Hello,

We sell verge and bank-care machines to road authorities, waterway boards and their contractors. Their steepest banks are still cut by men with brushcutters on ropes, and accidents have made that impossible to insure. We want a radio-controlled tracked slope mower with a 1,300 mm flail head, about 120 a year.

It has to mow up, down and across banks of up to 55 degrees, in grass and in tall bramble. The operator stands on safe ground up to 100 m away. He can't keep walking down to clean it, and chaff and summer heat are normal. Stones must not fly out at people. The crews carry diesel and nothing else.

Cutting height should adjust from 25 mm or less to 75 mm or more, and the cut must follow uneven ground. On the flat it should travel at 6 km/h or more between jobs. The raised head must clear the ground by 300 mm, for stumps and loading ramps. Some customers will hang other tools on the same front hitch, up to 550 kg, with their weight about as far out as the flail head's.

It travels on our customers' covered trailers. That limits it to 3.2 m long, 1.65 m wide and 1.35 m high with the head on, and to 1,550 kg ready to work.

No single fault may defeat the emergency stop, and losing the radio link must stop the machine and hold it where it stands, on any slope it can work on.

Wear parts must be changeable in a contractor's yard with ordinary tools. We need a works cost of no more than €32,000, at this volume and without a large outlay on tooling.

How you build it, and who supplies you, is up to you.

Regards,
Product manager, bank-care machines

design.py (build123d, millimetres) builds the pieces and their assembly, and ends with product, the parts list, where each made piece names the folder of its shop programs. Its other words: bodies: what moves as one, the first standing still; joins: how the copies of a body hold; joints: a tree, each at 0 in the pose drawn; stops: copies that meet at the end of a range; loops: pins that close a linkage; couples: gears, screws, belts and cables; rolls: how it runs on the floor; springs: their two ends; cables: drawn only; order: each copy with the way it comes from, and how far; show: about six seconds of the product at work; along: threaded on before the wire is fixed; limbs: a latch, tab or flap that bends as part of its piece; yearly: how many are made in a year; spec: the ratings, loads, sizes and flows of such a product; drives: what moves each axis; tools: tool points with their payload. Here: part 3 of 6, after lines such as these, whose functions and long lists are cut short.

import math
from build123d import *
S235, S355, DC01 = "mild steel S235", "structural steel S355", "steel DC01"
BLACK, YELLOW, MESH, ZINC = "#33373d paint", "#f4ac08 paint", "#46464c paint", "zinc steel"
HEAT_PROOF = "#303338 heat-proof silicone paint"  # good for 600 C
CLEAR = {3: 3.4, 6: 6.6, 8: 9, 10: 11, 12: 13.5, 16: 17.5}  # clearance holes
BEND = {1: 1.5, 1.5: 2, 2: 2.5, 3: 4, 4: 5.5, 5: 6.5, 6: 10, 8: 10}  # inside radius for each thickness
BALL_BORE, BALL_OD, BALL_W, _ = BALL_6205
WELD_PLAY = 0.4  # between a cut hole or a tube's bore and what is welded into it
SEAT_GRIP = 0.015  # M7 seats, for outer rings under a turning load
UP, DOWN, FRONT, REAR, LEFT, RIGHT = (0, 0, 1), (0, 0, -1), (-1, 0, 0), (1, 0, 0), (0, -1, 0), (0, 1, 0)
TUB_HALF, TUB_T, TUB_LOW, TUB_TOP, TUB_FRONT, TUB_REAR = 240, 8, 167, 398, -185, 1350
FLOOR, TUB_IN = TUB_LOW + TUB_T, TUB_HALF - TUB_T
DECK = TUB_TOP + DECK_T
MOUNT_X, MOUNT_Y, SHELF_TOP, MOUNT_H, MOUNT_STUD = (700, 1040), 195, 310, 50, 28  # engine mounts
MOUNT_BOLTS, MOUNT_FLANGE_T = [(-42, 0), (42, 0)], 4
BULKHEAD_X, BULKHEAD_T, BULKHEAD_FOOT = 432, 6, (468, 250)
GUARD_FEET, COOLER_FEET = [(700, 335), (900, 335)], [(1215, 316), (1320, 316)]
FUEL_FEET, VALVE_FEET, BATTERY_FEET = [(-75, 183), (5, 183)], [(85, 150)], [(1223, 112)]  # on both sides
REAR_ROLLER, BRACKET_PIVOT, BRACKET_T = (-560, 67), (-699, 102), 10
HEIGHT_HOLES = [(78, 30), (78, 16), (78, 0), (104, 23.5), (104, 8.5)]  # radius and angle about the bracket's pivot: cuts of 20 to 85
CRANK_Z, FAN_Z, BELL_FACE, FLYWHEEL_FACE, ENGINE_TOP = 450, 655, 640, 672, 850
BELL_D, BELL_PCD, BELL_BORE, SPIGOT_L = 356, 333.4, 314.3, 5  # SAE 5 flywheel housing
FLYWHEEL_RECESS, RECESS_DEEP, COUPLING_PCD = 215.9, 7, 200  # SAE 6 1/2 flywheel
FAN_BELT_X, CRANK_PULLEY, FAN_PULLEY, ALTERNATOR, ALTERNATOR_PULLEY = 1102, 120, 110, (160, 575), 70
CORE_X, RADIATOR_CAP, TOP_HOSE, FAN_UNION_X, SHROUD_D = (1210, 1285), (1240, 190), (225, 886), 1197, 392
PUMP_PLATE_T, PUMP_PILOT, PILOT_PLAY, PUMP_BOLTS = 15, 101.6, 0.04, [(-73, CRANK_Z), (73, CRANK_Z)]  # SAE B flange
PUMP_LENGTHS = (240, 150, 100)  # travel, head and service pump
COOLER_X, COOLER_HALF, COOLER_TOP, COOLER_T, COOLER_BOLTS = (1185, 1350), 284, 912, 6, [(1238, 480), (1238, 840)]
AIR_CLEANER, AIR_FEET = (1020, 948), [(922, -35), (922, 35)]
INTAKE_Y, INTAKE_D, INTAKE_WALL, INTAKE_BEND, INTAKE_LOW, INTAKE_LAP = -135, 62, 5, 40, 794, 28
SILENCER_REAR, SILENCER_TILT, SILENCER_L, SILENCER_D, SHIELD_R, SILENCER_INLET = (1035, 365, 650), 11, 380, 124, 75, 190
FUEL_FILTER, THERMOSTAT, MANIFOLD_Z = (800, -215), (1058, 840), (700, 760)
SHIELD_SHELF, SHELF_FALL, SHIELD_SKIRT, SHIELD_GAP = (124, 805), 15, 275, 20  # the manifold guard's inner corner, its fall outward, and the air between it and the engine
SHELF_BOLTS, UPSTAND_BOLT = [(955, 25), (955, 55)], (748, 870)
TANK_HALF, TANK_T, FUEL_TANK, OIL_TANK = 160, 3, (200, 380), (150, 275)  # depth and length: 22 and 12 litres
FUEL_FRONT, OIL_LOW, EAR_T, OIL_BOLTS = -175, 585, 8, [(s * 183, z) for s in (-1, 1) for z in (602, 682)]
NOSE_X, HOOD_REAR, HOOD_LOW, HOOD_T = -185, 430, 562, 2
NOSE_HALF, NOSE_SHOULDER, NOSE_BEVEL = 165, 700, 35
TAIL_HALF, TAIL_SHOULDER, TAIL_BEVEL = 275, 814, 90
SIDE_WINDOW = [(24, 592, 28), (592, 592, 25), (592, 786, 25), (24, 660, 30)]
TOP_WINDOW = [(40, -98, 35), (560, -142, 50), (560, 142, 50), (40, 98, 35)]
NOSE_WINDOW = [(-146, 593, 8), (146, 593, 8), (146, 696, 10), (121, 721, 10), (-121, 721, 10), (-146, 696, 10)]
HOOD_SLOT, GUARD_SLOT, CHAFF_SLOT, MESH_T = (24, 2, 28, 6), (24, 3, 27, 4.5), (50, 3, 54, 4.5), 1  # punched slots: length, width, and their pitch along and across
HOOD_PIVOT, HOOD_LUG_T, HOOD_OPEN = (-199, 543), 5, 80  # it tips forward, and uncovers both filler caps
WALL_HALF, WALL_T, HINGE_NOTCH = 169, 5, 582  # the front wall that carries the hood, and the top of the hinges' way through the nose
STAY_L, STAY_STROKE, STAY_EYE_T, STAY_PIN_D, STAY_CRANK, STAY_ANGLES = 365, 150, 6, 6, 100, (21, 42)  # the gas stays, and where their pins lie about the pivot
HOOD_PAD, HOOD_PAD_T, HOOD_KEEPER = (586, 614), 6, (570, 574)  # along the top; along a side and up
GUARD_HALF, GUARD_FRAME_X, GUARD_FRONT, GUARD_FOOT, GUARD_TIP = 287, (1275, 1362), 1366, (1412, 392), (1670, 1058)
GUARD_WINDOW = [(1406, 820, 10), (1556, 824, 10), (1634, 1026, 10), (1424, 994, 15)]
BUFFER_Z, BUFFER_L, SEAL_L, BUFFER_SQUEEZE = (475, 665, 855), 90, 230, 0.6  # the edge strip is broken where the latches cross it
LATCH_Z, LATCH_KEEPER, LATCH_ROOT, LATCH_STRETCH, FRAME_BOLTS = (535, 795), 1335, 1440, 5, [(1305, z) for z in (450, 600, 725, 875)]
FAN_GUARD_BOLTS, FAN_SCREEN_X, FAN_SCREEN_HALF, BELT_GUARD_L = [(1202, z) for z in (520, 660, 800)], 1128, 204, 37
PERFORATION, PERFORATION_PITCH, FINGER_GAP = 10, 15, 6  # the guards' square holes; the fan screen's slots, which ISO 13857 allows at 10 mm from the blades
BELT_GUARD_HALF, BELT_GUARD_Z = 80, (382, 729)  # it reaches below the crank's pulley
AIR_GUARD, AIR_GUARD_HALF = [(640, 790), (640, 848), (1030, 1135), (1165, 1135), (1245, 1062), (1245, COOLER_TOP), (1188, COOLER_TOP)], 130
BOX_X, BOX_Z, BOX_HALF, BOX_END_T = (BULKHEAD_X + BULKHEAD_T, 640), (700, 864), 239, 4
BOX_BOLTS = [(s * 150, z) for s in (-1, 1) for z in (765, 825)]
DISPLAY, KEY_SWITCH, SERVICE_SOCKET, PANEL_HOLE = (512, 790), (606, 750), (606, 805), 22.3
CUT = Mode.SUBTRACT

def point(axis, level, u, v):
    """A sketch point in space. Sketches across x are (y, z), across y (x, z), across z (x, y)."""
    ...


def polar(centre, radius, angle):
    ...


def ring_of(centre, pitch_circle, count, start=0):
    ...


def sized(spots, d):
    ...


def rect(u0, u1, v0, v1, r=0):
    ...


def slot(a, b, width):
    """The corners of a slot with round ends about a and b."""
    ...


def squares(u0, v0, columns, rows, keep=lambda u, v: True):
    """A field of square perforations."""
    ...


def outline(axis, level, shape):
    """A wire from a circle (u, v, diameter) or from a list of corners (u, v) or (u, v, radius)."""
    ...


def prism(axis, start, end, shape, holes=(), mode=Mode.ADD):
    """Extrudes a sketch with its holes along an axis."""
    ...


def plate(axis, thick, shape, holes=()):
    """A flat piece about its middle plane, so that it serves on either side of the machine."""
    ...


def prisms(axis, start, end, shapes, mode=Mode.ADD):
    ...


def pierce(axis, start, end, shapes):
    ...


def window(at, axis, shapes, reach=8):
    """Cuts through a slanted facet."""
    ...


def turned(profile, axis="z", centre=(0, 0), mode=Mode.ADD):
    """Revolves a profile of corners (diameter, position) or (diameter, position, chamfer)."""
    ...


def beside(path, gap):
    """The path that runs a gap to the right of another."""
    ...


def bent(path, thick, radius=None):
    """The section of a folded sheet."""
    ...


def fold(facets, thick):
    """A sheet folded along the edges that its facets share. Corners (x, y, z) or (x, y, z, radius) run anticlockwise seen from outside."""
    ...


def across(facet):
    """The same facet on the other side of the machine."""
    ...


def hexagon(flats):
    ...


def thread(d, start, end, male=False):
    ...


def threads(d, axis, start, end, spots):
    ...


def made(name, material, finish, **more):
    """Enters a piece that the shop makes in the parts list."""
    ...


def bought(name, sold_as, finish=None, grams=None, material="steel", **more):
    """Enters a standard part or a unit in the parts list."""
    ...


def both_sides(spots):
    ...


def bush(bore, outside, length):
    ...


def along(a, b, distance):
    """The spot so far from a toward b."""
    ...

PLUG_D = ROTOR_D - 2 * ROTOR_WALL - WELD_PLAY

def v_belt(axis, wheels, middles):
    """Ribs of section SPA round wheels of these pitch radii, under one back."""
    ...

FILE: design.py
# ---------------------------------------------------------------- Rear roller


@made("Roller hub", S355, BLACK)
def make_roller_hub():
    """It holds two bearings 6205; z = 0 is their shoulder."""
    with BuildPart() as hub:
        turned([(44, -8), (PLUG_D, -8, 2), (PLUG_D, 2 * BALL_W + 3, 1), (BALL_OD - SEAT_GRIP, 2 * BALL_W + 3, 1), (BALL_OD - SEAT_GRIP, 0), (44, 0)])
    return hub.part


@made("Roller stub", S355, BLACK)
def make_roller_stub():
    collar = 2 * BALL_W
    with BuildPart() as stub:
        turned([(0, -2), (BALL_BORE - 0.02, -2, 1), (BALL_BORE - 0.02, collar), (32, collar), (32, collar + 6), (25, collar + 6), (25, collar + 5 + BRACKET_T, 2), (0, collar + 5 + BRACKET_T)])
    return stub.part


@made("Roller bracket", S355, BLACK)
def make_roller_bracket():
    (x, z), (px, pz) = REAR_ROLLER, BRACKET_PIVOT
    bolts = [BRACKET_PIVOT, polar(BRACKET_PIVOT, *HEIGHT_HOLES[0]), polar(BRACKET_PIVOT, HEIGHT_HOLES[3][0], HEIGHT_HOLES[0][1])]
    with BuildPart() as bracket:
        plate("y", BRACKET_T, [(px - 40, pz - 5, 17), (x + 10, z - 42, 35), (x + 45, z + 5, 30), (-595, 186, 18)], [*sized(bolts, 10), (x, z, 25 + WELD_PLAY)])
    return bracket.part


# ---------------------------------------------------------------- Engine and pumps

CRANK = (0, CRANK_Z)
SILENCER = Location(SILENCER_REAR, (0, SILENCER_TILT, 180))  # x runs forward along it, y inboard
INLET_REACH = SILENCER_REAR[1] - 190
SHELF = Location((0, *SHIELD_SHELF), (-SHELF_FALL, 0, 0))  # y runs down the manifold guard's shelf
GUARD_SEATS = [SHELF * Pos(*spot, -2 - SHIELD_GAP) for spot in SHELF_BOLTS] + [Location((UPSTAND_BOLT[0], SHIELD_SHELF[0] - 2 - SHIELD_GAP, UPSTAND_BOLT[1]), (-90, 0, 0))]
INLET_BOLTS = [(SILENCER_INLET + s * 42, 0) for s in (-1, 1)]
ENGINE = "three-cylinder water-cooled diesel engine, 1.6 l, 29 kW at 3000 rpm, SAE 5 housing and SAE 6 1/2 flywheel, with starter and its relay, 12 V 55 A alternator with fusible link, fuel solenoid, electric throttle, sensors, and a fan whose blades are reversed by 20 bar of oil"
ENGINE_THREADS = [*threads(10, "x", BELL_FACE, BELL_FACE + 20, ring_of(CRANK, BELL_PCD, 8, 22.5)), *threads(8, "z", ENGINE_TOP, ENGINE_TOP - 16, AIR_FEET),
                  *[thread(8, seat.position, (seat * Pos(0, 0, -16)).position) for seat in GUARD_SEATS], thread(16, (*FUEL_FILTER, 780), (*FUEL_FILTER, 796)),
                  *[thread(8, *((SILENCER * Pos(x, INLET_REACH + depth, z)).position for depth in (0, 16))) for x, z in INLET_BOLTS]]


@bought("Engine", ENGINE, "#26282b paint", 126500, "cast iron", threads=ENGINE_THREADS)
def make_engine():
    with BuildPart() as engine:
        prism("x", 720, 1080, [(-150, 350, 10), (150, 350, 10), (150, 490, 30), (112, 540, 30), (112, 790, 8), (-112, 790, 8), (-112, 540, 30), (-150, 490, 30)])  # block and head
        prism("x", 745, 1060, rect(-120, 120, 282, 360, 25))  # sump
        prism("x", 735, 1080, rect(-80, 80, 770, ENGINE_TOP, 18))  # rocker cover
        turned([(0, 722), (BELL_D, 722, 8), (BELL_D, BELL_FACE), (BELL_BORE, BELL_FACE, 0.5), (BELL_BORE, BELL_FACE + 10), (292, BELL_FACE + 10), (292, 706), (0, 706)], "x", CRANK)  # flywheel housing
        for x, low in zip(MOUNT_X, (130, 140)):
            prisms("z", SHELF_TOP + MOUNT_H, SHELF_TOP + MOUNT_H + 12, [rect(x - 22, x + 28, s * (low + 8), s * (MOUNT_Y + 20), 5) for s in (-1, 1)])
            prisms("x", x + 18, x + 28, [[(s * low, 362), (s * (MOUNT_Y + 10), 368), (s * (low + 8), 440)] for s in (-1, 1)])
        prism("x", 760, 1000, rect(105, 185, *MANIFOLD_Z, 15))  # exhaust manifold
        add([seat * Solid.make_cylinder(11, 32, Plane.XY.offset(-32)) for seat in GUARD_SEATS[:2]])  # its bosses
        lug, (x, z) = GUARD_SEATS[2].position.Y, UPSTAND_BOLT
        prism("y", lug - 16, lug, [(x - 22, 780), (x + 22, 780), (x + 12, z + 12, 10), (x - 12, z + 12, 10)])  # bracket lug on the head
        prism("y", 60, 100, (*THERMOSTAT, 34))  # thermostat outlet
        add(SILENCER * Solid.make_box(116, 80, 100, Plane((SILENCER_INLET - 58, INLET_REACH, -32))))
        prism("x", 760, 1056, rect(-168, -102, 716, 778, 20))  # inlet manifold
        prism("z", 750, INTAKE_LOW + INTAKE_LAP, (AIR_CLEANER[0], INTAKE_Y, INTAKE_D))
        prism("x", 900, 1075, rect(-195, -105, 515, 640, 15))  # injection pump and governor
        prisms("z", 635, 720, [(x, -150, 14) for x in (930, 965, 1000)])
        turned([(0, 722), (92, 722), (92, 860, 8), (0, 860)], "x", (-150, 560))  # starter
        turned([(0, 960), (124, 960, 12), (124, 1080, 8), (0, 1080)], "x", ALTERNATOR)  # alternator
        prism("x", 1070, 1080, [(100, 705), (205, 625, 15), (205, 535, 15), (140, 470), (100, 500)])  # its bracket, on which it swings to tighten the belt
        prism("x", 1080, 1086, (*polar(ALTERNATOR, 74, 110), 14))  # the clamp bolt
        turned([(0, 1000), (17.1, 1000), (17.1, 1008), (77, 1008), (77, 1052), (17.1, 1052), (17.1, 1080), (0, 1080)], "x", ALTERNATOR, CUT)
        prism("z", 780, 804, slot((FUEL_FILTER[0], -70), FUEL_FILTER, 70))  # filter head
        pierce("x", 700, 1080, [(*CRANK, 50.1)])
        pierce("x", 1030, 1080, [(0, FAN_Z, 24.1)])
        pierce("z", SHELF_TOP, SHELF_TOP + MOUNT_H + 12, sized(both_sides([(x, MOUNT_Y) for x in MOUNT_X]), CLEAR[10]))
        for t in ENGINE_THREADS:
            start, end = Vector(t["from"]), Vector(t["to"])
            add(Solid.make_cylinder(t["d"] / 2, (end - start).length + 3, Plane(start, z_dir=end - start)), mode=CUT)
    return engine.part


def sheave(pitch_d):
    rim, x = pitch_d + 5.5, FAN_BELT_X
    return [(rim, x - 10), (rim, x - 6.45), (rim - 28, x - 1.65), (rim - 28, x + 1.65), (rim, x + 6.45), (rim, x + 10)]


COUPLING_BOLTS = ring_of(CRANK, COUPLING_PCD, 6)


@bought("Crankshaft", ENGINE, "steel", 27000, threads=threads(8, "x", FLYWHEEL_FACE, FLYWHEEL_FACE + 16, COUPLING_BOLTS))
def make_crankshaft():
    rim = FLYWHEEL_FACE - RECESS_DEEP
    with BuildPart() as shaft:
        turned([(0, FLYWHEEL_FACE), (FLYWHEEL_RECESS, FLYWHEEL_FACE), (FLYWHEEL_RECESS, rim, 0.5), (280, rim, 2), (280, 705.5, 2), (50, 705.5), (50, FAN_BELT_X - 10), *sheave(CRANK_PULLEY), (0, FAN_BELT_X + 10)], "x", CRANK)
        pierce("x", FLYWHEEL_FACE, FLYWHEEL_FACE + 19, sized(COUPLING_BOLTS, 8))
    return shaft.part


@bought("Fan", ENGINE, "black plastic", 2400, "PA6-GF30")
def make_fan():
    """A piston in the hub turns the blades on their roots, to blow chaff off the cooler. Blades and rotary union are drawn fast to it."""
    vane = Solid.extrude(Face(outline("x", -2, [(-14, 66), (14, 66), (42, 182, 15), (-42, 182, 15)])), (4, 0, 0))
    blade = Pos(1162, 0, 0) * Rot(0, 0, 28) * vane.fuse(Solid.make_cylinder(15, 22, Plane.XY.offset(50)))
    union = [(26, 1184), (26, FAN_UNION_X + 7, 1), (0, FAN_UNION_X + 7)]
    with BuildPart() as fan:
        turned([(0, 1030.5), (24, 1030.5), (24, FAN_BELT_X - 10), *sheave(FAN_PULLEY), (50, FAN_BELT_X + 10), (50, 1142), (120, 1142, 3), (120, 1184, 3), *union], "x", (0, FAN_Z))
        add([Pos(0, 0, FAN_Z) * Rot(k * 360 / 7, 0, 0) * blade for k in range(7)])
    return fan.part


@bought("Alternator rotor", ENGINE, "steel", 1500)
def make_alternator_rotor():
    with BuildPart() as rotor:
        turned([(0, 1000.5), (17, 1000.5), (17, 1010), (76, 1010), (76, 1050), (17, 1050), (17, FAN_BELT_X - 10), *sheave(ALTERNATOR_PULLEY), (0, FAN_BELT_X + 10)], "x", ALTERNATOR)
    return rotor.part


@bought("Fan belt", "cogged V-belt XPA 907", "black rubber", 100, "rubber", flexible=True)
def make_fan_belt():
    return v_belt("x", [(*CRANK, CRANK_PULLEY / 2), (*ALTERNATOR, ALTERNATOR_PULLEY / 2), (0, FAN_Z, FAN_PULLEY / 2)], [0])


@bought("Engine mount", "captive fail-safe engine mount, 150 kg, 1000 N/mm each way, metal stops at 2 mm, flange for two M8, stud M10", ZINC, 520, "steel with bonded rubber",
        threads=[thread(10, (0, 0, MOUNT_H + 2), (0, 0, MOUNT_H + MOUNT_STUD), male=True)])
def make_engine_mount():
    """On 55 degrees the power pack shifts 0.5 mm. Against the stops the fan moves 5 mm, and has 10 to its guards."""
    with BuildPart() as mount:
        prism("z", 0, MOUNT_FLANGE_T, slot(*MOUNT_BOLTS, 24), sized(MOUNT_BOLTS, CLEAR[8]))
        turned([(0, 0), (62, 0), (60, 32, 3), (44, 34), (44, 39), (60, 39), (60, MOUNT_H, 3), (10, MOUNT_H), (10, MOUNT_H + MOUNT_STUD, 1), (0, MOUNT_H + MOUNT_STUD)])
    return mount.part


def spline(grow=0):
    """SAE B shaft, 13 teeth."""
    return [polar(CRANK, r + grow, k * 360 / 13 + a) for k in range(13) for r, a in ((9.5, -9), (11, -4), (11, 4), (9.5, 9))]


@bought("Pump coupling", "flywheel flange coupling SAE 6 1/2, 200 Nm, hub SAE B 13 teeth", "black plastic", 1100, "PA6-GF30")
def make_pump_coupling():
    """Its rim centres in the flywheel's recess."""
    with BuildPart() as coupling:
        prism("x", FLYWHEEL_FACE - 8, FLYWHEEL_FACE, (*CRANK, FLYWHEEL_RECESS - PILOT_PLAY), sized(COUPLING_BOLTS, CLEAR[8]))
        prism("x", BELL_FACE + 2, FLYWHEEL_FACE - 8, (*CRANK, 64))
        pierce("x", BELL_FACE, FLYWHEEL_FACE, [spline(0.1)])
    return coupling.part


@made("Pump plate", S355, BLACK)
def make_pump_plate(finished=True):
    """Its spigot centres in the flywheel housing's bore, and is turned in one chucking with the pumps' pilot. Spigot, pilot and coupling leave
    the pump's shaft 0.06 off the crankshaft's axis at most, within the spline's 0.1. finished: False gives the laser-cut blank."""
    pilot, spigot = PUMP_PILOT + PILOT_PLAY, BELL_BORE - PILOT_PLAY
    with BuildPart() as disc:
        prism("z", -SPIGOT_L, PUMP_PLATE_T, (0, 0, BELL_D), [(0, 0, pilot)])
        if finished:
            turned([(spigot, 0), (spigot, 1 - SPIGOT_L), (spigot - 2, -SPIGOT_L), (BELL_D, -SPIGOT_L), (BELL_D, 0)], mode=CUT)
            turned([(pilot, PUMP_PLATE_T - 1), (pilot + 2, PUMP_PLATE_T), (pilot, PUMP_PLATE_T)], mode=CUT)
            pierce("z", -SPIGOT_L, PUMP_PLATE_T, [*[(y, 0, 12) for y, _ in PUMP_BOLTS], *sized(ring_of((0, 0), BELL_PCD, 8, 22.5), CLEAR[10])])
    return disc.part


PUMP_FACES = [BELL_FACE - PUMP_PLATE_T - sum(PUMP_LENGTHS[:k]) for k in range(4)]
PUMP_PAD = [(-92, CRANK_Z - 22, 15), (0, CRANK_Z - 80, 50), (92, CRANK_Z - 22, 15), (92, CRANK_Z + 22, 15), (0, CRANK_Z + 80, 50), (-92, CRANK_Z + 22, 15)]
PORT_HALF, SERVO_X, SERVO_Z = 56, (PUMP_FACES[0] - 75, PUMP_FACES[0] - 175, PUMP_FACES[1] - 85), CRANK_Z + 84


def pump(k, high, servos):
    """A pump of the stack: SAE B flange and pilot behind, a pad for the next pump in front."""
    face, front = PUMP_FACES[k], PUMP_FACES[k + 1]
    with BuildPart() as body:
        prism("x", front, face, rect(-PORT_HALF, PORT_HALF, CRANK_Z - high, CRANK_Z + high, 14))
        prism("x", face - 14, face, PUMP_PAD, sized(PUMP_BOLTS, CLEAR[12]))
        prism("x", face, face + 9, (*CRANK, PUMP_PILOT))
        for x in servos:
            prism("z", CRANK_Z, SERVO_Z + 18, rect(x - 30, x + 30, -40, 40, 6))  # servo piston, with a solenoid at each side
            prism("y", -85, 85, (x, SERVO_Z, 32))
        if servos:
            prism("x", front, front + 20, PUMP_PAD, sized(PUMP_BOLTS, 12))
            pierce("x", front, front + 10, [(*CRANK, PUMP_PILOT + 0.1)])
            pierce("x", front, front + 16, [(*CRANK, 40)])
        pierce("x", front + 16, face + 9, [(*CRANK, 25.1)])
        pierce("x", front + 16, face - 30, [(*CRANK, 70.5)])
    return body.part


def pump_shaft(k):
    """A pump's turning part. Its splined end enters the coupling or the shaft behind; a splined socket takes the next pump's."""
    face, front = PUMP_FACES[k], PUMP_FACES[k + 1]
    with BuildPart() as shaft:
        prism("x", front + 16.2, face - 30.2, (*CRANK, 70))
        prism("x", face - 40, face + 15, (*CRANK, 25))
        prism("x", face + 15, face + 43, spline())
        if front > PUMP_FACES[-1]:
            pierce("x", front, front + 45, [spline(0.1)])
    return shaft.part


TRAVEL_PUMP = "tandem variable axial piston pump 2 x 14 cm3, closed circuit, 12 V proportional control, charge port, relief valves, through drive, SAE B"
HEAD_PUMP = "variable axial piston pump 23 cm3, closed circuit, 12 V proportional control, charge port, relief valves, through drive, SAE B"
SERVICE_PUMP = "gear pump 6 cm3, 200 bar, SAE B"


@bought("Travel pump", TRAVEL_PUMP, BLACK, 23000, "cast iron", threads=threads(12, "x", PUMP_FACES[1], PUMP_FACES[1] + 20, PUMP_BOLTS))
def make_travel_pump():
    return pump(0, 70, SERVO_X[:2])


@bought("Travel pump shaft", TRAVEL_PUMP, "steel", 5500)
def make_travel_pump_shaft():
    return pump_shaft(0)


@bought("Head pump", HEAD_PUMP, BLACK, 13000, "cast iron", threads=threads(12, "x", PUMP_FACES[2], PUMP_FACES[2] + 20, PUMP_BOLTS))
def make_head_pump():
    return pump(1, 70, SERVO_X[2:])


@bought("Head pump shaft", HEAD_PUMP, "steel", 3000)
def make_head_pump_shaft():
    return pump_shaft(1)


@bought("Service pump", SERVICE_PUMP, "aluminium", 2600, "aluminium")
def make_service_pump():
    return pump(2, 56, ())


@bought("Service pump shaft", SERVICE_PUMP, "steel", 1500)
def make_service_pump_shaft():
    return pump_shaft(2)


VALVE_X, VALVE_TOP, VALVE_FOOT_T = VALVE_FEET[0][0], FLOOR + 110, 12
VALVE_COILS = [(VALVE_X + u, y) for u in (20, -20) for y in (-90, -50, -10, 28)]
VALVE_BLOCK = ("hydraulic manifold with eight 12 V solenoids: lift, lower, float by a proportional reducing and relieving valve of 0 to 60 bar, flap up, flap down, "
               "brakes, track tension and fan reversal; check valves, 180 bar relief valve, 40 bar reducing valve and 230 bar port reliefs for the tension rams, 20 bar charge valve and filter head")


@bought("Valve block", VALVE_BLOCK, "aluminium", 11000, "aluminium", threads=[thread(16, (VALVE_X, 85, VALVE_TOP), (VALVE_X, 85, VALVE_TOP - 16))])
def make_valve_block():
    with BuildPart() as block:
        prism("z", FLOOR, FLOOR + VALVE_FOOT_T, rect(VALVE_X - 40, VALVE_X + 40, -168, 168, 8), sized(both_sides(VALVE_FEET), CLEAR[8]))
        prism("z", FLOOR, VALVE_TOP, rect(VALVE_X - 40, VALVE_X + 40, -130, 130, 3))
        prisms("z", VALVE_TOP, VALVE_TOP + 60, sized(VALVE_COILS, 34))
        pierce("z", VALVE_TOP - 19, VALVE_TOP, [(VALVE_X, 85, 16)])
    return block.part


def spin_on(d, length):
    with BuildPart() as can:
        turned([(0, -14), (16, -14, 1), (16, 0), (d + 4, 0, 1), (d + 4, 8), (d, 8), (d, length, 8), (0, length)])
    return can.part


@bought("Oil filter", "spin-on hydraulic filter, 10 um, M16", "white paint", 600, threads=[thread(16, (0, 0, 0), (0, 0, -14), male=True)])
def make_oil_filter():
    return spin_on(76, 120)

@bought("Fuel filter", "spin-on diesel filter, M16", "white paint", 450, threads=[thread(16, (0, 0, 0), (0, 0, -14), male=True)])
def make_fuel_filter():
    return spin_on(72, 105)


COOLER_IN = COOLER_HALF - COOLER_T


@bought("Cooler", "aluminium radiator and oil cooler pack with pressure cap and fan shroud, 30 kW, filled", "#1f2123 paint", 19000, "aluminium",
        threads=[t for s in (-1, 1) for t in threads(8, "y", s * COOLER_IN, s * (COOLER_IN - 14), COOLER_BOLTS)])
def make_cooler():
    with BuildPart() as cooler:
        prism("x", *CORE_X, rect(-268, 268, DECK + 8, COOLER_TOP - 12, 8), [rect(y - 3, y + 3, 475, 845) for y in range(-240, 241, 20)])
        prism("x", 1140, CORE_X[0], rect(-262, 262, 445, 870, 30), [(0, FAN_Z, SHROUD_D)])
        prism("x", FAN_SCREEN_X + 3, 1140, (0, FAN_Z, SHROUD_D + 12), [(0, FAN_Z, SHROUD_D)])  # the shroud's collar reaches to within 2 of the screen
        pierce("z", 445, FAN_Z, [(FAN_UNION_X, 0, 16)])  # for the fan's hose
        prisms("y", -COOLER_IN, COOLER_IN, sized(COOLER_BOLTS, 30))
        for s in (-1, 1):
            pierce("y", s * COOLER_IN, s * (COOLER_IN - 17), sized(COOLER_BOLTS, 8))
        prism("x", 1165, CORE_X[0] + 2, (*TOP_HOSE, 28))  # top hose stub
        prism("x", 1167, 1181, (*TOP_HOSE, 35))  # its clip
        prism("y", TOP_HOSE[0] - 11, TOP_HOSE[0] + 11, (1174, TOP_HOSE[1] + 19, 9))
        turned([(0, COOLER_TOP - 14), (36, COOLER_TOP - 14), (36, COOLER_TOP + 12), (56, COOLER_TOP + 12, 1), (56, COOLER_TOP + 26, 3), (0, COOLER_TOP + 28)], "z", RADIATOR_CAP)  # neck and cap
    return cooler.part


@bought("Air cleaner", "dry air cleaner 6 inch with safety element, foot, inlet stack and rain cap", "black plastic", 2600, "PP")
def make_air_cleaner():
    x, z = AIR_CLEANER
    with BuildPart() as cleaner:
        turned([(0, INTAKE_Y + INTAKE_BEND), (INTAKE_D, INTAKE_Y + INTAKE_BEND), (INTAKE_D, -50), (160, -50, 10), (160, 215), (176, 215, 3), (176, 262, 3), (160, 262), (128, 310, 4), (74, 310), (68, 307), (0, 307)], "y", AIR_CLEANER)
        rib = Solid.extrude(Face(outline("z", -1.5, [(70, 260), (84, 260), (66, 306), (60, 306)])), (0, 0, 3))
        clip = Solid.extrude(Face(outline("z", -9, [(78, 196), (93, 204), (93, 250), (86, 250), (78, 240)])), (0, 0, 18))
        add([Pos(x, 0, z) * Rot(0, turn, 0) * rib for turn in range(0, 360, 20)])  # the cap's ribs, and its two clips
        add([Pos(x, 0, z) * Rot(0, turn, 0) * clip for turn in (-155, -25)])
        prism("y", -20, 20, (x, z, 167))  # the band that holds it to its foot, and the band's clamp
        add(Pos(x, 0, z) * Rot(0, -150, 0) * Solid.make_box(22, 30, 16, Plane((80, -15, -8))))
        prism("z", ENGINE_TOP, ENGINE_TOP + 8, rect(AIR_FEET[0][0] - 14, x + 30, -50, 50, 6), sized(AIR_FEET, CLEAR[8]))
        prism("z", ENGINE_TOP, z - 60, rect(x - 32, x + 22, -30, 30, 4))
        turned([(0, z), (58, z), (58, 1072), (124, 1072), (124, 1090, 4), (60, 1106), (0, 1106)], "z", (x + 45, 90))
        turned([(0, z - 122), (26, z - 122), (48, z - 90), (48, z - 40), (0, z - 40)], "z", (x, 262))  # dust valve
    return cleaner.part


@bought("Intake elbow", f"moulded air intake elbow 90 degrees, for {INTAKE_D} mm spigots", "black rubber", 270, "rubber EPDM")
def make_intake_elbow():
    (x, z), turn = AIR_CLEANER, INTAKE_Y + INTAKE_BEND
    with BuildPart() as elbow:
        with BuildLine(Plane.YZ.offset(x)) as path:
            Line((INTAKE_Y, INTAKE_LOW), (INTAKE_Y, z - INTAKE_BEND))
            RadiusArc((INTAKE_Y, z - INTAKE_BEND), (turn, z), INTAKE_BEND)
            Line((turn, z), (turn + INTAKE_LAP, z))
        with BuildSketch(Plane.XY.offset(INTAKE_LOW)):
            with Locations((x, INTAKE_Y)):
                Circle(INTAKE_D / 2 + INTAKE_WALL)
                Circle(INTAKE_D / 2 - 0.25, mode=CUT)
        sweep(path=path.wire())
    return elbow.part


@bought("Hose clip", "worm-drive hose clip 60 to 80, 12 wide", ZINC, 30)
def make_hose_clip():
    bore = INTAKE_D + 2 * INTAKE_WALL - 0.4  # drawn up into the rubber
    with BuildPart() as clip:
        plate("z", 12, (0, 0, bore + 1.6), [(0, 0, bore)])
        plate("y", 24, (-bore / 2 - 6, 0, 11))
    return clip.part


SHIELD_BOLTS, SHIELD_ARC = (50, 335), (-125, 30)  # degrees from the top; outboard is negative


@bought("Silencer", "exhaust silencer for a 1.6 l diesel, with flanged inlet and tail pipe", "#26282b paint", 6500, threads=threads(6, "z", SHIELD_R, SHIELD_R - 12, [(x, 0) for x in SHIELD_BOLTS]))
def make_silencer():
    tail = Plane((12, 0, -8), z_dir=(-1, -1.1, 0))
    with BuildPart() as silencer:
        turned([(0, 0), (SILENCER_D, 0, 8), (SILENCER_D, SILENCER_L, 8), (0, SILENCER_L)], "x")
        prism("y", 0, INLET_REACH, (SILENCER_INLET, 0, 46))
        prism("y", INLET_REACH - 8, INLET_REACH, slot(*INLET_BOLTS, 30), sized(INLET_BOLTS, CLEAR[8]))
        add(Solid.make_cylinder(22, 105, tail))
        prisms("z", 0, SHIELD_R - 0.3, [(x, 0, 14) for x in SHIELD_BOLTS])
        pierce("z", SHIELD_R - 14, SHIELD_R, [(x, 0, 6) for x in SHIELD_BOLTS])
        turned([(0, 10), (SILENCER_D - 4, 10), (SILENCER_D - 4, 40), (SILENCER_D - 8, 40), (SILENCER_D - 8, 60), (SILENCER_D - 4, 60), (SILENCER_D - 4, 320), (SILENCER_D - 8, 320), (SILENCER_D - 8, SILENCER_L - 10), (0, SILENCER_L - 10)], "x", mode=CUT)
        add(Solid.make_cylinder(19, 105, tail), mode=CUT)
        pierce("y", 0, INLET_REACH, [(SILENCER_INLET, 0, 40)])
    return silencer.part


@made("Heat shield", DC01, HEAT_PROOF)
def make_heat_shield():
    (a, b), r, half = SHIELD_ARC, SHIELD_R, PERFORATION / 2
    arc = lambda radius: [point("x", 20, *polar((0, 0), radius, 90 - t)) for t in (a, (a + b) / 2, b)]
    inner, outer = arc(r), arc(r + 1.5)
    hole = Solid.make_box(PERFORATION, PERFORATION, 10, Plane((-half, -half, r - 5)))
    spots = [(x, t) for x in range(35, SILENCER_L - 10, PERFORATION_PITCH) for t in range(a + 12, b - 5, 12) if not (abs(t) < 10 and min(abs(x - s) for s in SHIELD_BOLTS) < 12)]
    with BuildPart() as shield:
        extrude(Face(Wire([Edge.make_three_point_arc(*inner), Edge.make_line(inner[2], outer[2]), Edge.make_three_point_arc(*outer), Edge.make_line(outer[0], inner[0])])), SILENCER_L - 20, dir=REAR)
        add([Pos(x, 0, 0) * Rot(-t, 0, 0) * hole for x, t in spots], mode=CUT)
        pierce("z", r - 2, r + 3, [(x, 0, CLEAR[6]) for x in SHIELD_BOLTS])
    return shield.part


@made("Manifold guard", DC01, HEAT_PROOF)
def make_manifold_guard():
    """It touches the engine only through three spacers, with 20 mm of air or more all round the manifold. The shelf falls outward and sheds chaff;
    its slots let the hot air out, and lie outboard of the manifold."""
    (y, z), top, low = SHIELD_SHELF, UPSTAND_BOLT[1] + 20, 640
    edge = z - (SHIELD_SKIRT - y) * math.tan(math.radians(SHELF_FALL))
    side = [(686, 725, 5), (890, 725, 10), (910, low, 10), (1056, low, 5), (1056, 822, 3), (1000, 822, 3), (995, 846, 5), (940, 846, 5), (933, top + 1), (730, top + 1), (730, 855, 5), (686, 855, 5)]
    with BuildPart() as guard:
        prism("x", 680, 1060, bent([(y - 32, top), (y, top), (y, z), (SHIELD_SKIRT, edge), (SHIELD_SKIRT, low - 1)], 2))
        prism("y", 0, SHIELD_SKIRT + 1, side, mode=Mode.INTERSECT)
        window(SHELF, "z", sized(SHELF_BOLTS, CLEAR[8]) + [rect(u, u + 62, v, v + 4) for u in (700, 770, 840) for v in range(80, 141, 10)])
        pierce("y", y - 2, y, [(*UPSTAND_BOLT, CLEAR[8])])
    return guard.part


@bought("Guard spacer", f"steel spacer sleeve 8.4 x 14 x {SHIELD_GAP}, stainless", "stainless steel", 15, "stainless steel 304")
def make_guard_spacer():
    return bush(8.4, 14, SHIELD_GAP)


# ---------------------------------------------------------------- Tanks: two folded halves each; x runs along the legs


def tank_shell(deep, long):
    end = deep - TANK_T
    with BuildPart() as shell:
        prism("z", TANK_T, long - TANK_T, bent([(end, -TANK_HALF), (0, -TANK_HALF), (0, TANK_HALF), (end, TANK_HALF)], TANK_T))
        prism("y", -TANK_HALF - 1, TANK_HALF + 1, [(-1, TANK_T), (end, TANK_T, BEND[TANK_T]), (end, long - TANK_T, BEND[TANK_T]), (-1, long - TANK_T)], mode=Mode.INTERSECT)
    return shell.part


def tank_closure(deep, long, base_holes, leg_holes):
    r = BEND[TANK_T] + TANK_T
    with BuildPart() as closure:
        plate("y", 2 * TANK_HALF, bent([(0, long), (deep, long), (deep, 0), (0, 0)], TANK_T))
        prism("z", -1, long + 1, [(0, -TANK_HALF, r), (deep + 1, -TANK_HALF), (deep + 1, TANK_HALF), (0, TANK_HALF, r)], mode=Mode.INTERSECT)
        pierce("x", deep - TANK_T, deep, base_holes)
        pierce("z", long - TANK_T, long, leg_holes)
    return closure.part


FUEL_RETURN, FUEL_NECK, FUEL_SENDER, DIP, DIP_D, DIP_GAP = (-60, 340), (120, 60), (60, -90), (100, -20), 12, 10
OIL_SOCKETS, OIL_NECK, OIL_WINDOW, BAFFLE_Y, PICK_UP_D, NECK_L = [(22, 0), (30, 105)], (0, 75), (118, -90), 55, 22, 35
FUEL_UNION, OIL_UNION = (8, 16, 1.5, 25, 20), (19, 30, 2, 36, 32)  # bore; thread and pitch; length; foot


@made("Fuel tank shell", S235, "#5b5c5e paint")
def make_fuel_tank_shell():
    return tank_shell(*FUEL_TANK)


@made("Fuel tank closure", S235, "#5b5c5e paint")
def make_fuel_tank_closure():
    return tank_closure(*FUEL_TANK, [(*FUEL_RETURN, DIP_D)], [*sized((FUEL_NECK, FUEL_SENDER), 42), (*DIP, DIP_D + WELD_PLAY)])


@made("Dip pipe", S235, "#5b5c5e paint")
def make_dip_pipe():
    """It draws the fuel from the tank's floor; a union is welded over its top."""
    with BuildPart() as pipe:
        prism("z", DIP_GAP, FUEL_TANK[1], (0, 0, DIP_D), [(0, 0, DIP_D - 3)])
    return pipe.part


@made("Oil tank shell", S235, BLACK)
def make_oil_tank_shell():
    return tank_shell(*OIL_TANK)


@made("Oil tank closure", S235, BLACK)
def make_oil_tank_closure():
    return tank_closure(*OIL_TANK, [(*OIL_NECK, 42)], [*sized(OIL_SOCKETS, PICK_UP_D + WELD_PLAY), (*OIL_WINDOW, 28)])


@made("Tank ear", S235, BLACK)
def make_tank_ear():
    with BuildPart() as ear:
        prism("z", 0, EAR_T, [(-57, 0), (57, 0), (57, 40, 10), (-57, 40, 10)], [(s * 40, 23, CLEAR[8]) for s in (-1, 1)])
    return ear.part


@made("Suction pipe", S235, BLACK)
def make_suction_pipe():
    """It draws from the middle of the oil tank's floor, which stays under oil on 55 degrees either way with the tank half full."""
    with BuildPart() as pipe:
        prism("z", OIL_TANK[1] / 2, OIL_TANK[1], (0, 0, PICK_UP_D), [(0, 0, PICK_UP_D - 3)])
    return pipe.part


@made("Tank baffle", S235, BLACK)
def make_tank_baffle():
    """It stands between the return and the pick-up, and breaks the slosh."""
    with BuildPart() as baffle:
        plate("y", TANK_T, [(TANK_T, 25), (105, 8, 10), (105, OIL_TANK[1] - 8, 10), (TANK_T, OIL_TANK[1] - 25)])
    return baffle.part


def weld_union(size):
    """The hose's swivel nut screws onto it, and seals in its 24 degree cone."""
    bore, stud, _, length, foot = size
    with BuildPart() as union:
        turned([(bore, 0), (foot, 0), (foot, length - 14, 1), (stud, length - 14), (stud, length, 1), (bore + 4, length), (bore, length - 9)])
    return union.part


@bought("Fuel union", "weld-on union ISO 8434-1, 10 L, M16 x 1.5", ZINC, 35, S235)
def make_fuel_union():
    return weld_union(FUEL_UNION)


@bought("Oil union", "weld-on union ISO 8434-1, 22 L, M30 x 2", ZINC, 125, S235)
def make_oil_union():
    return weld_union(OIL_UNION)


@bought("Oil window", "oil level window, screwed into a steel boss for welding, 40 across", ZINC, 110, S235)
def make_oil_window():
    """Its middle marks 80% full."""
    with BuildPart() as sight:
        turned([(28, 0), (40, 0), (40, 16, 1), (26, 16), (26, 13), (0, 13), (0, 9), (28, 9)])
    return sight.part


@bought("Filler neck", "steel filler neck for welding, 35 long, thread M50 x 3", BLACK, 120, S235, threads=[thread(50, (0, 0, NECK_L), (0, 0, 12), male=True)])
def make_filler_neck():
    with BuildPart() as neck:
        prism("z", 0, NECK_L, (0, 0, 50), [(0, 0, 44)])
    return neck.part


@bought("Filler cap", "screw filler cap M50 x 3 with gasket and a two-way breather valve that shuts when tipped", "black plastic", 50, "PA6", threads=[thread(50, (0, 0, -18), (0, 0, 0))])
def make_filler_cap():
    with BuildPart() as cap:
        turned([(0, 0), (50, 0), (50, -18), (60, -18, 1), (60, 8, 3), (0, 8)])
    return cap.part


@bought("Fuel sender", "tube-type diesel level sender, 400 long, 10 to 180 ohm, with a screw cap M50 x 3, gasket and sealed plug", "black plastic", 240, "PA6", threads=[thread(50, (0, 0, -18), (0, 0, 0))])
def make_fuel_sender():
    with BuildPart() as sender:
        turned([(0, -400), (30, -400, 2), (30, 0), (50, 0), (50, -18), (60, -18, 1), (60, 8, 3), (18, 8), (18, 20, 1), (0, 20)])
    return sender.part


@made("Weld tab", S235, BLACK)
def make_weld_tab():
    """It stands on y = 0."""
    with BuildPart() as tab:
        prism("z", -8, 0, [(-15, 0), (15, 0), (15, 27, 8), (-15, 27, 8)], [(0, 15, 6)])
    return tab.part


# ---------------------------------------------------------------- Hood


def grown(corners, gap):
    return beside(corners[-1:] + corners + corners[:1], gap)[1:-1]


HOOD_L, NOSE_TOP, TAIL_TOP = HOOD_REAR - NOSE_X, NOSE_SHOULDER + NOSE_BEVEL, TAIL_SHOULDER + TAIL_BEVEL
HOOD_SLOPE = math.degrees(math.atan2(TAIL_TOP - NOSE_TOP, HOOD_L))
HOOD_TOP = Location((NOSE_X, 0, NOSE_TOP), (0, -HOOD_SLOPE, 0))  # x runs up the slope
HOOD_SIDE = {s: Location((NOSE_X, s * NOSE_HALF, 0), (0, 0, s * math.degrees(math.atan2(TAIL_HALF - NOSE_HALF, HOOD_L)))) for s in (-1, 1)}


@made("Hood", DC01, YELLOW)
def make_hood():
    front = [(NOSE_X, NOSE_HALF, HOOD_LOW), (NOSE_X, NOSE_HALF, NOSE_SHOULDER), (NOSE_X, NOSE_HALF - NOSE_BEVEL, NOSE_TOP)]
    rear = [(HOOD_REAR, TAIL_HALF, HOOD_LOW, 15), (HOOD_REAR, TAIL_HALF, TAIL_SHOULDER), (HOOD_REAR, TAIL_HALF - TAIL_BEVEL, TAIL_TOP)]
    side, bevel = ([rear[k], front[k], front[k + 1], rear[k + 1]] for k in (0, 1))
    top = [rear[2], front[2], *across([rear[2], front[2]])]
    with BuildPart() as hood:
        fold([top, bevel, side, across(bevel), across(side)], HOOD_T)
        window(HOOD_TOP, "z", [TOP_WINDOW])
        for at in HOOD_SIDE.values():
            window(at, "y", [SIDE_WINDOW, (*HOOD_KEEPER, CLEAR[6])])
    return hood.part


STAY_Y = WALL_HALF - WALL_T - STAY_EYE_T / 2 - 0.5
HOOD_HINGE_Y = STAY_Y - (STAY_EYE_T + HOOD_LUG_T) / 2 - 0.5
STAY_FOOT_PIN, STAY_SPREAD = polar(HOOD_PIVOT, STAY_CRANK, STAY_ANGLES[0]), math.radians(STAY_ANGLES[1] + HOOD_OPEN - STAY_ANGLES[0])
STAY_HEAD_PIN = polar(HOOD_PIVOT, STAY_CRANK * math.cos(STAY_SPREAD) + math.sqrt(STAY_L ** 2 - (STAY_CRANK * math.sin(STAY_SPREAD)) ** 2), STAY_ANGLES[1])  # the stays are at full length when the hood is open


@made("Hood nose", DC01, YELLOW)
def make_hood_nose():
    low, (inner, outer) = HOOD_LOW - 3, (HOOD_HINGE_Y + s * (HOOD_LUG_T + WELD_PLAY) / 2 for s in (-1, 1))
    half = [(inner, low, 0), (inner, HINGE_NOTCH, 0), (outer, HINGE_NOTCH, 0), (outer, low, 0), (NOSE_HALF, low, 3), (NOSE_HALF, NOSE_SHOULDER, 4), (NOSE_HALF - NOSE_BEVEL, NOSE_TOP, 4)]
    with BuildPart() as nose:
        prism("x", -HOOD_T, 0, half + [(-y, z, r) for y, z, r in half[::-1]], [NOSE_WINDOW])
    return nose.part


@made("Front wall", S235, BLACK)
def make_front_wall():
    """A channel that stands on the tub's floor, clear of the fuel tank. It carries the hood's pivots, and its flanges end in ears for the stays."""
    (x, z), top, back = STAY_FOOT_PIN, HOOD_PIVOT[1], STAY_FOOT_PIN[0] + 20
    side = [(TUB_FRONT - 1, FLOOR), (TUB_FRONT + 45, FLOOR), (x + 10, top - 40, 50), (x + 10, z + 10, 9.5), (x - 10, z + 10, 9.5), (x - 35, top, 15), (TUB_FRONT - 1, top)]
    with BuildPart() as wall:
        prism("z", FLOOR, z + 20, bent([(back, -WALL_HALF), (TUB_FRONT, -WALL_HALF), (TUB_FRONT, WALL_HALF), (back, WALL_HALF)], WALL_T))
        prism("y", -WALL_HALF - 1, WALL_HALF + 1, side, [(x, z, STAY_PIN_D + 0.2)], Mode.INTERSECT)
    return wall.part


@made("Hood pivot", S235, BLACK)
def make_hood_pivot():
    """It stands on the front wall."""
    face = TUB_FRONT - HOOD_PIVOT[0]
    with BuildPart() as lug:
        plate("y", HOOD_LUG_T, [(face, -42), (face, 0), (6, 12, 8), (-12, 12, 11), (-12, -8, 11)], [(0, 0, 8.3)])
    return lug.part


@made("Hood hinge", S235, YELLOW)
def make_hood_hinge():
    """One rib from the pivot to the stay's pin: it comes in through the nose, and is welded up that and along the hood's bevel."""
    (x, z), (u, v), deep = HOOD_PIVOT, STAY_HEAD_PIN, 20
    rise = (TAIL_TOP - NOSE_TOP + TAIL_HALF - TAIL_BEVEL - NOSE_HALF + NOSE_BEVEL) / HOOD_L
    corner = NOSE_SHOULDER + NOSE_HALF - HOOD_HINGE_Y - HOOD_LUG_T / 2 - HOOD_T * math.sqrt(2 + rise ** 2) - 0.1
    under = lambda at, drop=0: (at, corner + (at - NOSE_X) * rise - drop)
    neck = [(x + 11, z - 11, 10), (x - 11, z - 11, 10), (x - 11, z + 10, 20), (NOSE_X - HOOD_T - 3, HINGE_NOTCH - 0.2, 5), (NOSE_X, HINGE_NOTCH - 0.2)]
    head = [under(NOSE_X), under(u + 40), (u + 10, v - 11, 10), (u - 9, v - 11, 9), (*under(u - 12, deep), 4), (*under(NOSE_X + deep, deep), 30)]
    with BuildPart() as rib:
        plate("y", HOOD_LUG_T, neck + head + [(NOSE_X + deep, z + 25, 15), (x + 11, z + 7, 5)], [(x, z, 8.3), (u, v, STAY_PIN_D + 0.2)])
    return rib.part


GAS_STAY = f"gas stay with eyes 6/15, stroke {STAY_STROKE}, length {STAY_L}, 100 N, with an oil-damped end stop for 1 kN"
STAY_NECK, STAY_GLAND = 16, 186  # from the middle of the tube's eye


def stay_eye(x, way):
    plate("y", STAY_EYE_T, (x, 0, 12))
    plate("y", STAY_EYE_T, rect(x, x + way * (STAY_NECK + 1), -4.5, 4.5))
    pierce("y", -STAY_EYE_T, STAY_EYE_T, [(x, 0, STAY_PIN_D + 0.1)])


@bought("Stay tube", GAS_STAY, "black paint", 90)
def make_stay_tube():
    """Two stays lift the hood from 20 degrees on, slow it at the end and hold it open with 28 Nm. A push of 100 N at its tail pulls 450 N in each."""
    end = STAY_GLAND + 10
    with BuildPart() as tube:
        turned([(0, STAY_NECK), (15, STAY_NECK, 3), (15, end, 1), (6.2, end), (6.2, STAY_GLAND), (13, STAY_GLAND), (13, STAY_NECK + 6), (0, STAY_NECK + 6)], "x")
        stay_eye(0, 1)
    return tube.part


@bought("Stay rod", GAS_STAY, "chrome", 47)
def make_stay_rod():
    """At full length, with its piston on the gland."""
    with BuildPart() as rod:
        turned([(0, STAY_GLAND - 8), (12.8, STAY_GLAND - 8), (12.8, STAY_GLAND), (6, STAY_GLAND), (6, STAY_L - STAY_NECK), (0, STAY_L - STAY_NECK)], "x")
        stay_eye(STAY_L, -1)
    return rod.part


STAY_GRIP = STAY_EYE_T + WALL_T + 0.8


@bought("Stay pin", "clevis pin 6 x 15 with a groove for an E-clip DIN 6799 4, zinc plated", ZINC, 4)
def make_stay_pin():
    d, groove = STAY_PIN_D - 0.05, -STAY_GRIP
    with BuildPart() as pin:
        turned([(0, -15), (d, -15, 0.5), (d, groove - 0.75), (4, groove - 0.75), (4, groove), (d, groove), (d, 0), (10, 0), (10, 2, 0.5), (0, 2)])
    return pin.part


@bought("E-clip", "DIN6799 4")
def make_e_clip():
    with BuildPart() as clip:
        prism("z", 0, 0.7, (0, 0, 9), [(0, 0, 4)])
        pierce("z", 0, 0.7, [rect(0, 5, -1.7, 1.7)])
    return clip.part


@made("Hood pad", "rubber EPDM", "black rubber")
def make_hood_pad():
    """The latches pull the hood's tail down on it."""
    with BuildPart() as pad:
        prism("z", -HOOD_PAD_T, 0, rect(*HOOD_PAD, -140, 140, 5))
    return pad.part


HOOD_LATCH = (HOOD_KEEPER[0], HOOD_KEEPER[1] + LATCH_KEEPER - LATCH_ROOT)


@made("Latch post", S235, BLACK)
def make_latch_post():
    """It stands on the deck, in the plane of the hood's side."""
    z = HOOD_LATCH[1]
    with BuildPart() as post:
        plate("y", 8, [(-8, DECK), (36, DECK), (14, z + 14, 12), (-14, z + 14, 12)], [(0, z, 6)])
    return post.part


@bought("Weld nut", "hexagon weld nut M6, DIN 929", YELLOW, 3, S235, threads=[thread(6, (0, 0, 0), (0, 0, 5))])
def make_weld_nut():
    with BuildPart() as nut:
        prism("z", 0, 5, hexagon(11), [(0, 0, 6)])
    return nut.part


def slots(opening, size):
    """Rows of punched slots that fill a convex opening, whose corners run anticlockwise."""
    (long, wide, step, rise), (us, vs) = size, list(zip(*opening))[:2]
    spread = lambda ends, pitch, extent: [(min(ends) + max(ends) + (2 * k - n) * pitch) / 2 for n in [int((max(ends) - min(ends) - extent) / pitch)] for k in range(n + 1)]
    inside = lambda p: all((b[0] - a[0]) * (p[1] - a[1]) >= (b[1] - a[1]) * (p[0] - a[0]) for a, b in zip(opening, opening[1:] + opening[:1]))
    field = [rect(u - long / 2, u + long / 2, v - wide / 2, v + wide / 2) for v in spread(vs, rise, wide) for u in spread(us, step, long)]
    return [hole for hole in field if all(map(inside, hole))]


def mesh(axis, opening, lap, holes):
    """A punched insert that is bonded round an opening."""
    with BuildPart() as insert:
        plate(axis, MESH_T, grown(opening, lap), holes)
    return insert.part


@made("Top mesh", DC01, MESH)
def make_top_mesh():
    return mesh("z", TOP_WINDOW, 8, slots(TOP_WINDOW, HOOD_SLOT))


@made("Side mesh", DC01, MESH)
def make_side_mesh():
    return mesh("y", SIDE_WINDOW, 8, slots(SIDE_WINDOW, HOOD_SLOT))


@made("Nose mesh", DC01, MESH)
def make_nose_mesh():
    """It lies outside the nose, as the hinges lie inside."""
    return mesh("x", NOSE_WINDOW, 10, slots(NOSE_WINDOW, HOOD_SLOT))


@made("Bulkhead", S235, BLACK)
def make_bulkhead():
    x, seat = BULKHEAD_X, HOOD_T + HOOD_PAD_T + BULKHEAD_T
    top = NOSE_TOP + (x - NOSE_X) * math.tan(math.radians(HOOD_SLOPE)) - seat / math.cos(math.radians(HOOD_SLOPE))
    lip = (HOOD_TOP * Pos(HOOD_PAD[0] - 12, 0, -seat)).position
    half = [(x, 160, top), (x, 268, 800, 20), (x, 268, DECK), (x, 224, DECK), (x, 224, 575, 30)]
    foot = [(x, 224, DECK), (x, 268, DECK), (x + 62, 268, DECK, 8), (x + 62, 224, DECK, 8)]
    with BuildPart() as wall:
        fold([half + across(half), foot, across(foot), [(x, 160, top), (x, -160, top), (lip.X, -160, lip.Z, 8), (lip.X, 160, lip.Z, 8)]], BULKHEAD_T)
        pierce("x", x, x + BULKHEAD_T, sized(OIL_BOLTS + BOX_BOLTS, CLEAR[8]))
        pierce("z", DECK, DECK + BULKHEAD_T, sized(both_sides([BULKHEAD_FOOT]), CLEAR[10]))
    return wall.part


# ---------------------------------------------------------------- Guards

AIR_GUARD_BOLTS = (-85, 85)
GUARD_SLOPE = Location((GUARD_FOOT[0], 0, GUARD_FOOT[1]), (0, -math.degrees(math.atan2(GUARD_TIP[1] - GUARD_FOOT[1], GUARD_TIP[0] - GUARD_FOOT[0])), 0))  # x runs up the guard's back
AIR_SLOTS = [rect(u, u + 12, y - 52, y + 52) for u in range(60, 660, 20) for y in (-180, -60, 60, 180)]  # in the guard's back


@made("Cooler frame", S235, BLACK)
def make_cooler_frame():
    foot, h = DECK + COOLER_T, COOLER_HALF
    with BuildPart() as frame:
        prism("x", *COOLER_X, bent([(-338, foot), (-h, foot), (-h, COOLER_TOP), (h, COOLER_TOP), (h, foot), (338, foot)], COOLER_T))
        pierce("y", -h, h, sized(COOLER_BOLTS, CLEAR[8]) + sized(FRAME_BOLTS + FAN_GUARD_BOLTS + [(LATCH_KEEPER, z) for z in LATCH_Z], 6))
        pierce("z", DECK, foot, sized(both_sides(COOLER_FEET), CLEAR[10]))
        pierce("z", COOLER_TOP - COOLER_T, COOLER_TOP, [(1203, y, 6) for y in AIR_GUARD_BOLTS] + [(*RADIATOR_CAP, 60)])
    return frame.part


@made("Guard frame", S235, YELLOW)
def make_guard_frame():
    h, top = GUARD_HALF, COOLER_TOP + 3
    with BuildPart() as frame:
        prism("x", *GUARD_FRAME_X, bent([(-h, DECK + 18), (-h, top), (h, top), (h, DECK + 18)], 3))
        pierce("y", -h, h, sized(FRAME_BOLTS, CLEAR[6]))
        pierce("y", 0, h, [(LATCH_KEEPER, z, CLEAR[6]) for z in LATCH_Z])
    return frame.part


@made("Rear guard", DC01, YELLOW)
def make_rear_guard():
    h = GUARD_HALF
    side = [(x, h, z, *r) for x, z, *r in (GUARD_FOOT, (GUARD_FRONT, GUARD_FOOT[1], 5), (GUARD_FRONT, 920, 20), (1388, 1028, 25), (1642, 1073, 20), GUARD_TIP)]
    back = [side[0], side[-1], *across([side[0], side[-1]])]
    with BuildPart() as guard:
        fold([back, side, across(side)], 2)
        pierce("y", -h, h, [GUARD_WINDOW])
        pierce("y", 0, h, [(LATCH_ROOT, z, CLEAR[6]) for z in LATCH_Z])
        window(GUARD_SLOPE, "z", AIR_SLOTS, 4)
    return guard.part


@made("Guard mesh", DC01, MESH)
def make_guard_mesh():
    return mesh("y", GUARD_WINDOW, 7, slots(GUARD_WINDOW, GUARD_SLOT))


@made("Chaff screen", DC01, MESH)
def make_chaff_screen():
    """It lies behind the air slots, with six fine slots behind each: 0.11 m2 are open. With the guard's top and windows the cooler's 0.9 m3/s pass 0.23 m2, at 4 m/s."""
    (u0, v0, _), (u1, v1, _) = AIR_SLOTS[0][0], AIR_SLOTS[-1][2]
    long, wide, step, rise = CHAFF_SLOT
    middles = [((a[0] + c[0]) / 2 + i * rise, (a[1] + c[1]) / 2 + k * step / 2) for a, _, c, _ in AIR_SLOTS for i in (-1, 0, 1) for k in (-1, 1)]
    return mesh("z", rect(u0, u1, v0, v1), 10, [rect(u - wide / 2, u + wide / 2, v - long / 2, v + long / 2) for u, v in middles])


def edge_strip(length):
    """It fills the gap to the frame, so that the latches stay stretched."""
    with BuildPart() as strip:
        plate("z", length, [(GUARD_FRAME_X[1] - GUARD_FRONT - BUFFER_SQUEEZE, s * 3, 1) for s in (1, -1)] + [(10, -3), (10, -1), (0, -1), (0, 1), (10, 1), (10, 3)])
    return strip.part


@bought("Edge buffer", f"self-adhesive push-on rubber edge strip for 2 mm sheet, {BUFFER_L} long", "black rubber", 7, "rubber EPDM")
def make_edge_buffer():
    return edge_strip(BUFFER_L)


@bought("Edge seal", f"self-adhesive push-on rubber edge strip for 2 mm sheet, {SEAL_L} long", "black rubber", 18, "rubber EPDM")
def make_edge_seal():
    return edge_strip(SEAL_L)


@made("Guard top", DC01, MESH)
def make_guard_top():
    """Both its faces are punched, clear of the fold and of the welded edges."""
    path, half = [(1370, 918), (1392, 1008), (1650, 1048)], GUARD_HALF - 2
    with BuildPart() as top:
        plate("y", 2 * half, bent(path, 1.5))
        for a, b in zip(path, path[1:]):
            face = Location(Plane(point("y", 0, *a), x_dir=LEFT, z_dir=point("y", 0, a[1] - b[1], b[0] - a[0])))  # y runs up the face
            window(face, "z", slots(rect(12 - half, half - 12, 10, math.dist(a, b) - 10), CHAFF_SLOT), 2)
    return top.part


BULLET = "lift-off steel barrel hinge for welding, 16 across, 80 long"


@bought("Hinge pin half", BULLET, BLACK, 76, S235)
def make_hinge_pin_half():
    with BuildPart() as half:
        turned([(0, -40), (16, -40, 4), (16, 0), (9, 0), (9, 28, 1), (0, 28)])
    return half.part


@bought("Hinge socket half", BULLET, BLACK, 45, S235)
def make_hinge_socket_half():
    with BuildPart() as half:
        turned([(0, 30), (9.1, 30), (9.1, 0.05), (16, 0.05), (16, 40, 4), (0, 40)])
    return half.part


@made("Latch", "rubber EPDM", "black rubber")
def make_latch():
    """Its root is the origin. Cut short from 70 Shore sheet, it pulls 60 N on its keeper; pulled by its handle, the eye stretches over the keeper's head."""
    keeper = LATCH_KEEPER - LATCH_ROOT
    half = [(12, 12, 8), (-20, 12, 10), (-35, 10, 10), (keeper + 25, 10, 10), (keeper + 10, 12, 5), (keeper - 10, 12, 3), (keeper - 10, 32, 5), (keeper - 22, 32, 5)]
    with BuildPart() as latch:
        prism("y", 0, 10, half + [(x, -z, r) for x, z, r in half[::-1]], [(0, 0, 9.6), (keeper + LATCH_STRETCH, 0, 10)])
    return latch.part


@bought("Latch sleeve", "steel spacer sleeve 6.4 x 10 x 10, zinc plated", ZINC, 4)
def make_latch_sleeve():
    return bush(6.4, 10, 10)


@bought("Latch keeper", "mushroom keeper for a rubber latch, M6 stud with locking patch, hexagon socket", ZINC, 10, threads=[thread(6, (0, 0, -1), (0, 0, -10), male=True)])
def make_latch_keeper():
    with BuildPart() as keeper:
        turned([(0, -10), (6, -10, 0.6), (6, 0), (10, 0), (10, 10), (13, 11.5), (13, 14, 1), (0, 14)])
        pierce("z", 10, 14, [hexagon(5)])
    return keeper.part


@made("Fan guard", DC01, BLACK)
def make_fan_guard():
    shape = [(1062, DECK + 2, 5), (COOLER_X[0] - 2, DECK + 2, 5), (COOLER_X[0] - 2, 450, 5), (1216, 450, 12), (1216, 870, 12), (1105, 870, 15), (1062, 815, 15)]
    with BuildPart() as guard:
        plate("y", 2, shape, sized(FAN_GUARD_BOLTS, CLEAR[6]) + squares(1075, 475, 7, 26, lambda x, z: z - x < -255))
    return guard.part


@made("Fan screen", DC01, BLACK)
def make_fan_screen():
    """Half the screen before the fan's shroud, notched for the shaft."""
    half, bar, notch, low, wide = FAN_SCREEN_HALF, 2.5, 35, BELT_GUARD_Z[0] - FAN_Z, BELT_GUARD_HALF + 3
    shape = [(0.5, low), (wide, low), (wide, low + 26), (140, -190, 60), (COOLER_HALF, -110), (COOLER_HALF, 110), (110, half, 60), (0.5, half), (0.5, notch), (notch, notch, notch - 1), (notch, -notch, notch - 1), (0.5, -notch)]
    h, long = FINGER_GAP / 2, 45
    rows = [(z, notch + 6 if abs(z) < notch + 6 else 6, math.sqrt((SHROUD_D / 2) ** 2 - (abs(z) + h) ** 2)) for z in (k * (FINGER_GAP + bar) for k in range(-22, 23))]
    spans = [(z, max(start, a), min(end, a + long)) for z, start, end in rows for a in range(6, half, long + 3)]
    with BuildPart() as screen:
        plate("x", 2, shape, [rect(a, b, z - h, z + h) for z, a, b in spans if b - a > 8])
    return screen.part


@made("Belt guard", DC01, BLACK)
def make_belt_guard():
    """The left half of the tunnel over the fan belt, between engine and screen."""
    low, top = BELT_GUARD_Z
    with BuildPart() as guard:
        plate("x", BELT_GUARD_L, bent([(-BELT_GUARD_HALF, low), (-BELT_GUARD_HALF, top), (-0.5, top)], 2))
    return guard.part


@made("Alternator guard", DC01, BLACK)
def make_alternator_guard():
    """The right half, round the alternator's pulley."""
    (low, top), (y, z) = BELT_GUARD_Z, ALTERNATOR
    with BuildPart() as guard:
        plate("x", BELT_GUARD_L, bent([(0.5, top), (60, top), (y + 55, z + 45), (y + 55, z - 30), (BELT_GUARD_HALF, low + 28), (BELT_GUARD_HALF, low)], 2))
    return guard.part


def side_guard(s, y, x0, x1, shoulder, holes):
    wall = [(x1, y, DECK), (x0, y, DECK), *[(x, y, z, r) for x, z, r in shoulder]]
    foot = [(x0, y, DECK), (x1, y, DECK), (x1, 318, DECK, 5), (x0, 318, DECK, 5)]
    with BuildPart() as guard:
        fold([f if s > 0 else across(f) for f in (wall, foot)], 3)
        pierce("y", s * (y - 3), s * y, holes)
        pierce("z", DECK, DECK + 3, [(x, s * v, CLEAR[8]) for x, v in GUARD_FEET])
    return guard.part


@made("Left guard", S235, BLACK)
def make_left_guard():
    return side_guard(-1, 366, 556, 960, [(556, 610, 20), (590, 645, 20), (880, 625, 60), (960, 520, 60)], squares(635, 505, 16, 7, lambda x, z: x + z < 1425))


@made("Right guard", S235, BLACK)
def make_right_guard():
    oval = lambda x, z: z < 585 - (x - 650) * 0.15 and math.hypot(max(abs(x - 850) - 90, 0), z - 510) < 56
    return side_guard(1, 380, 650, 1020, [(650, 612, 40), (1020, 556, 50)], squares(715, 465, 19, 8, oval))


@made("Air guard", S235, BLACK)
def make_air_guard():
    """It lifts branches over the air cleaner."""
    with BuildPart() as guard:
        plate("y", 2 * AIR_GUARD_HALF, bent(AIR_GUARD, 4))
        pierce("x", 640, 644, [(y, 808, CLEAR[8]) for y in AIR_GUARD_BOLTS])
        pierce("z", COOLER_TOP, COOLER_TOP + 4, [(1203, y, CLEAR[6]) for y in AIR_GUARD_BOLTS])
    return guard.part


@made("Air guard cheek", S235, BLACK)
def make_air_guard_cheek():
    """It stiffens the guard's long slope on the left."""
    slope, low = beside(AIR_GUARD, 4)[1:3], 950
    with BuildPart() as cheek:
        plate("y", 4, [along(*slope, 110), along(*slope, 410), (975, low, 30), (850, low, 40), (790, low - 45, 10)])
    return cheek.part


# ---------------------------------------------------------------- Electrics

BOX_FLOOR, BOX_OUT = BOX_Z[0] + 3, BOX_HALF + BOX_END_T
DISPLAY_BOLTS = [(DISPLAY[0] + s * 50, DISPLAY[1] - 34) for s in (-1, 1)]
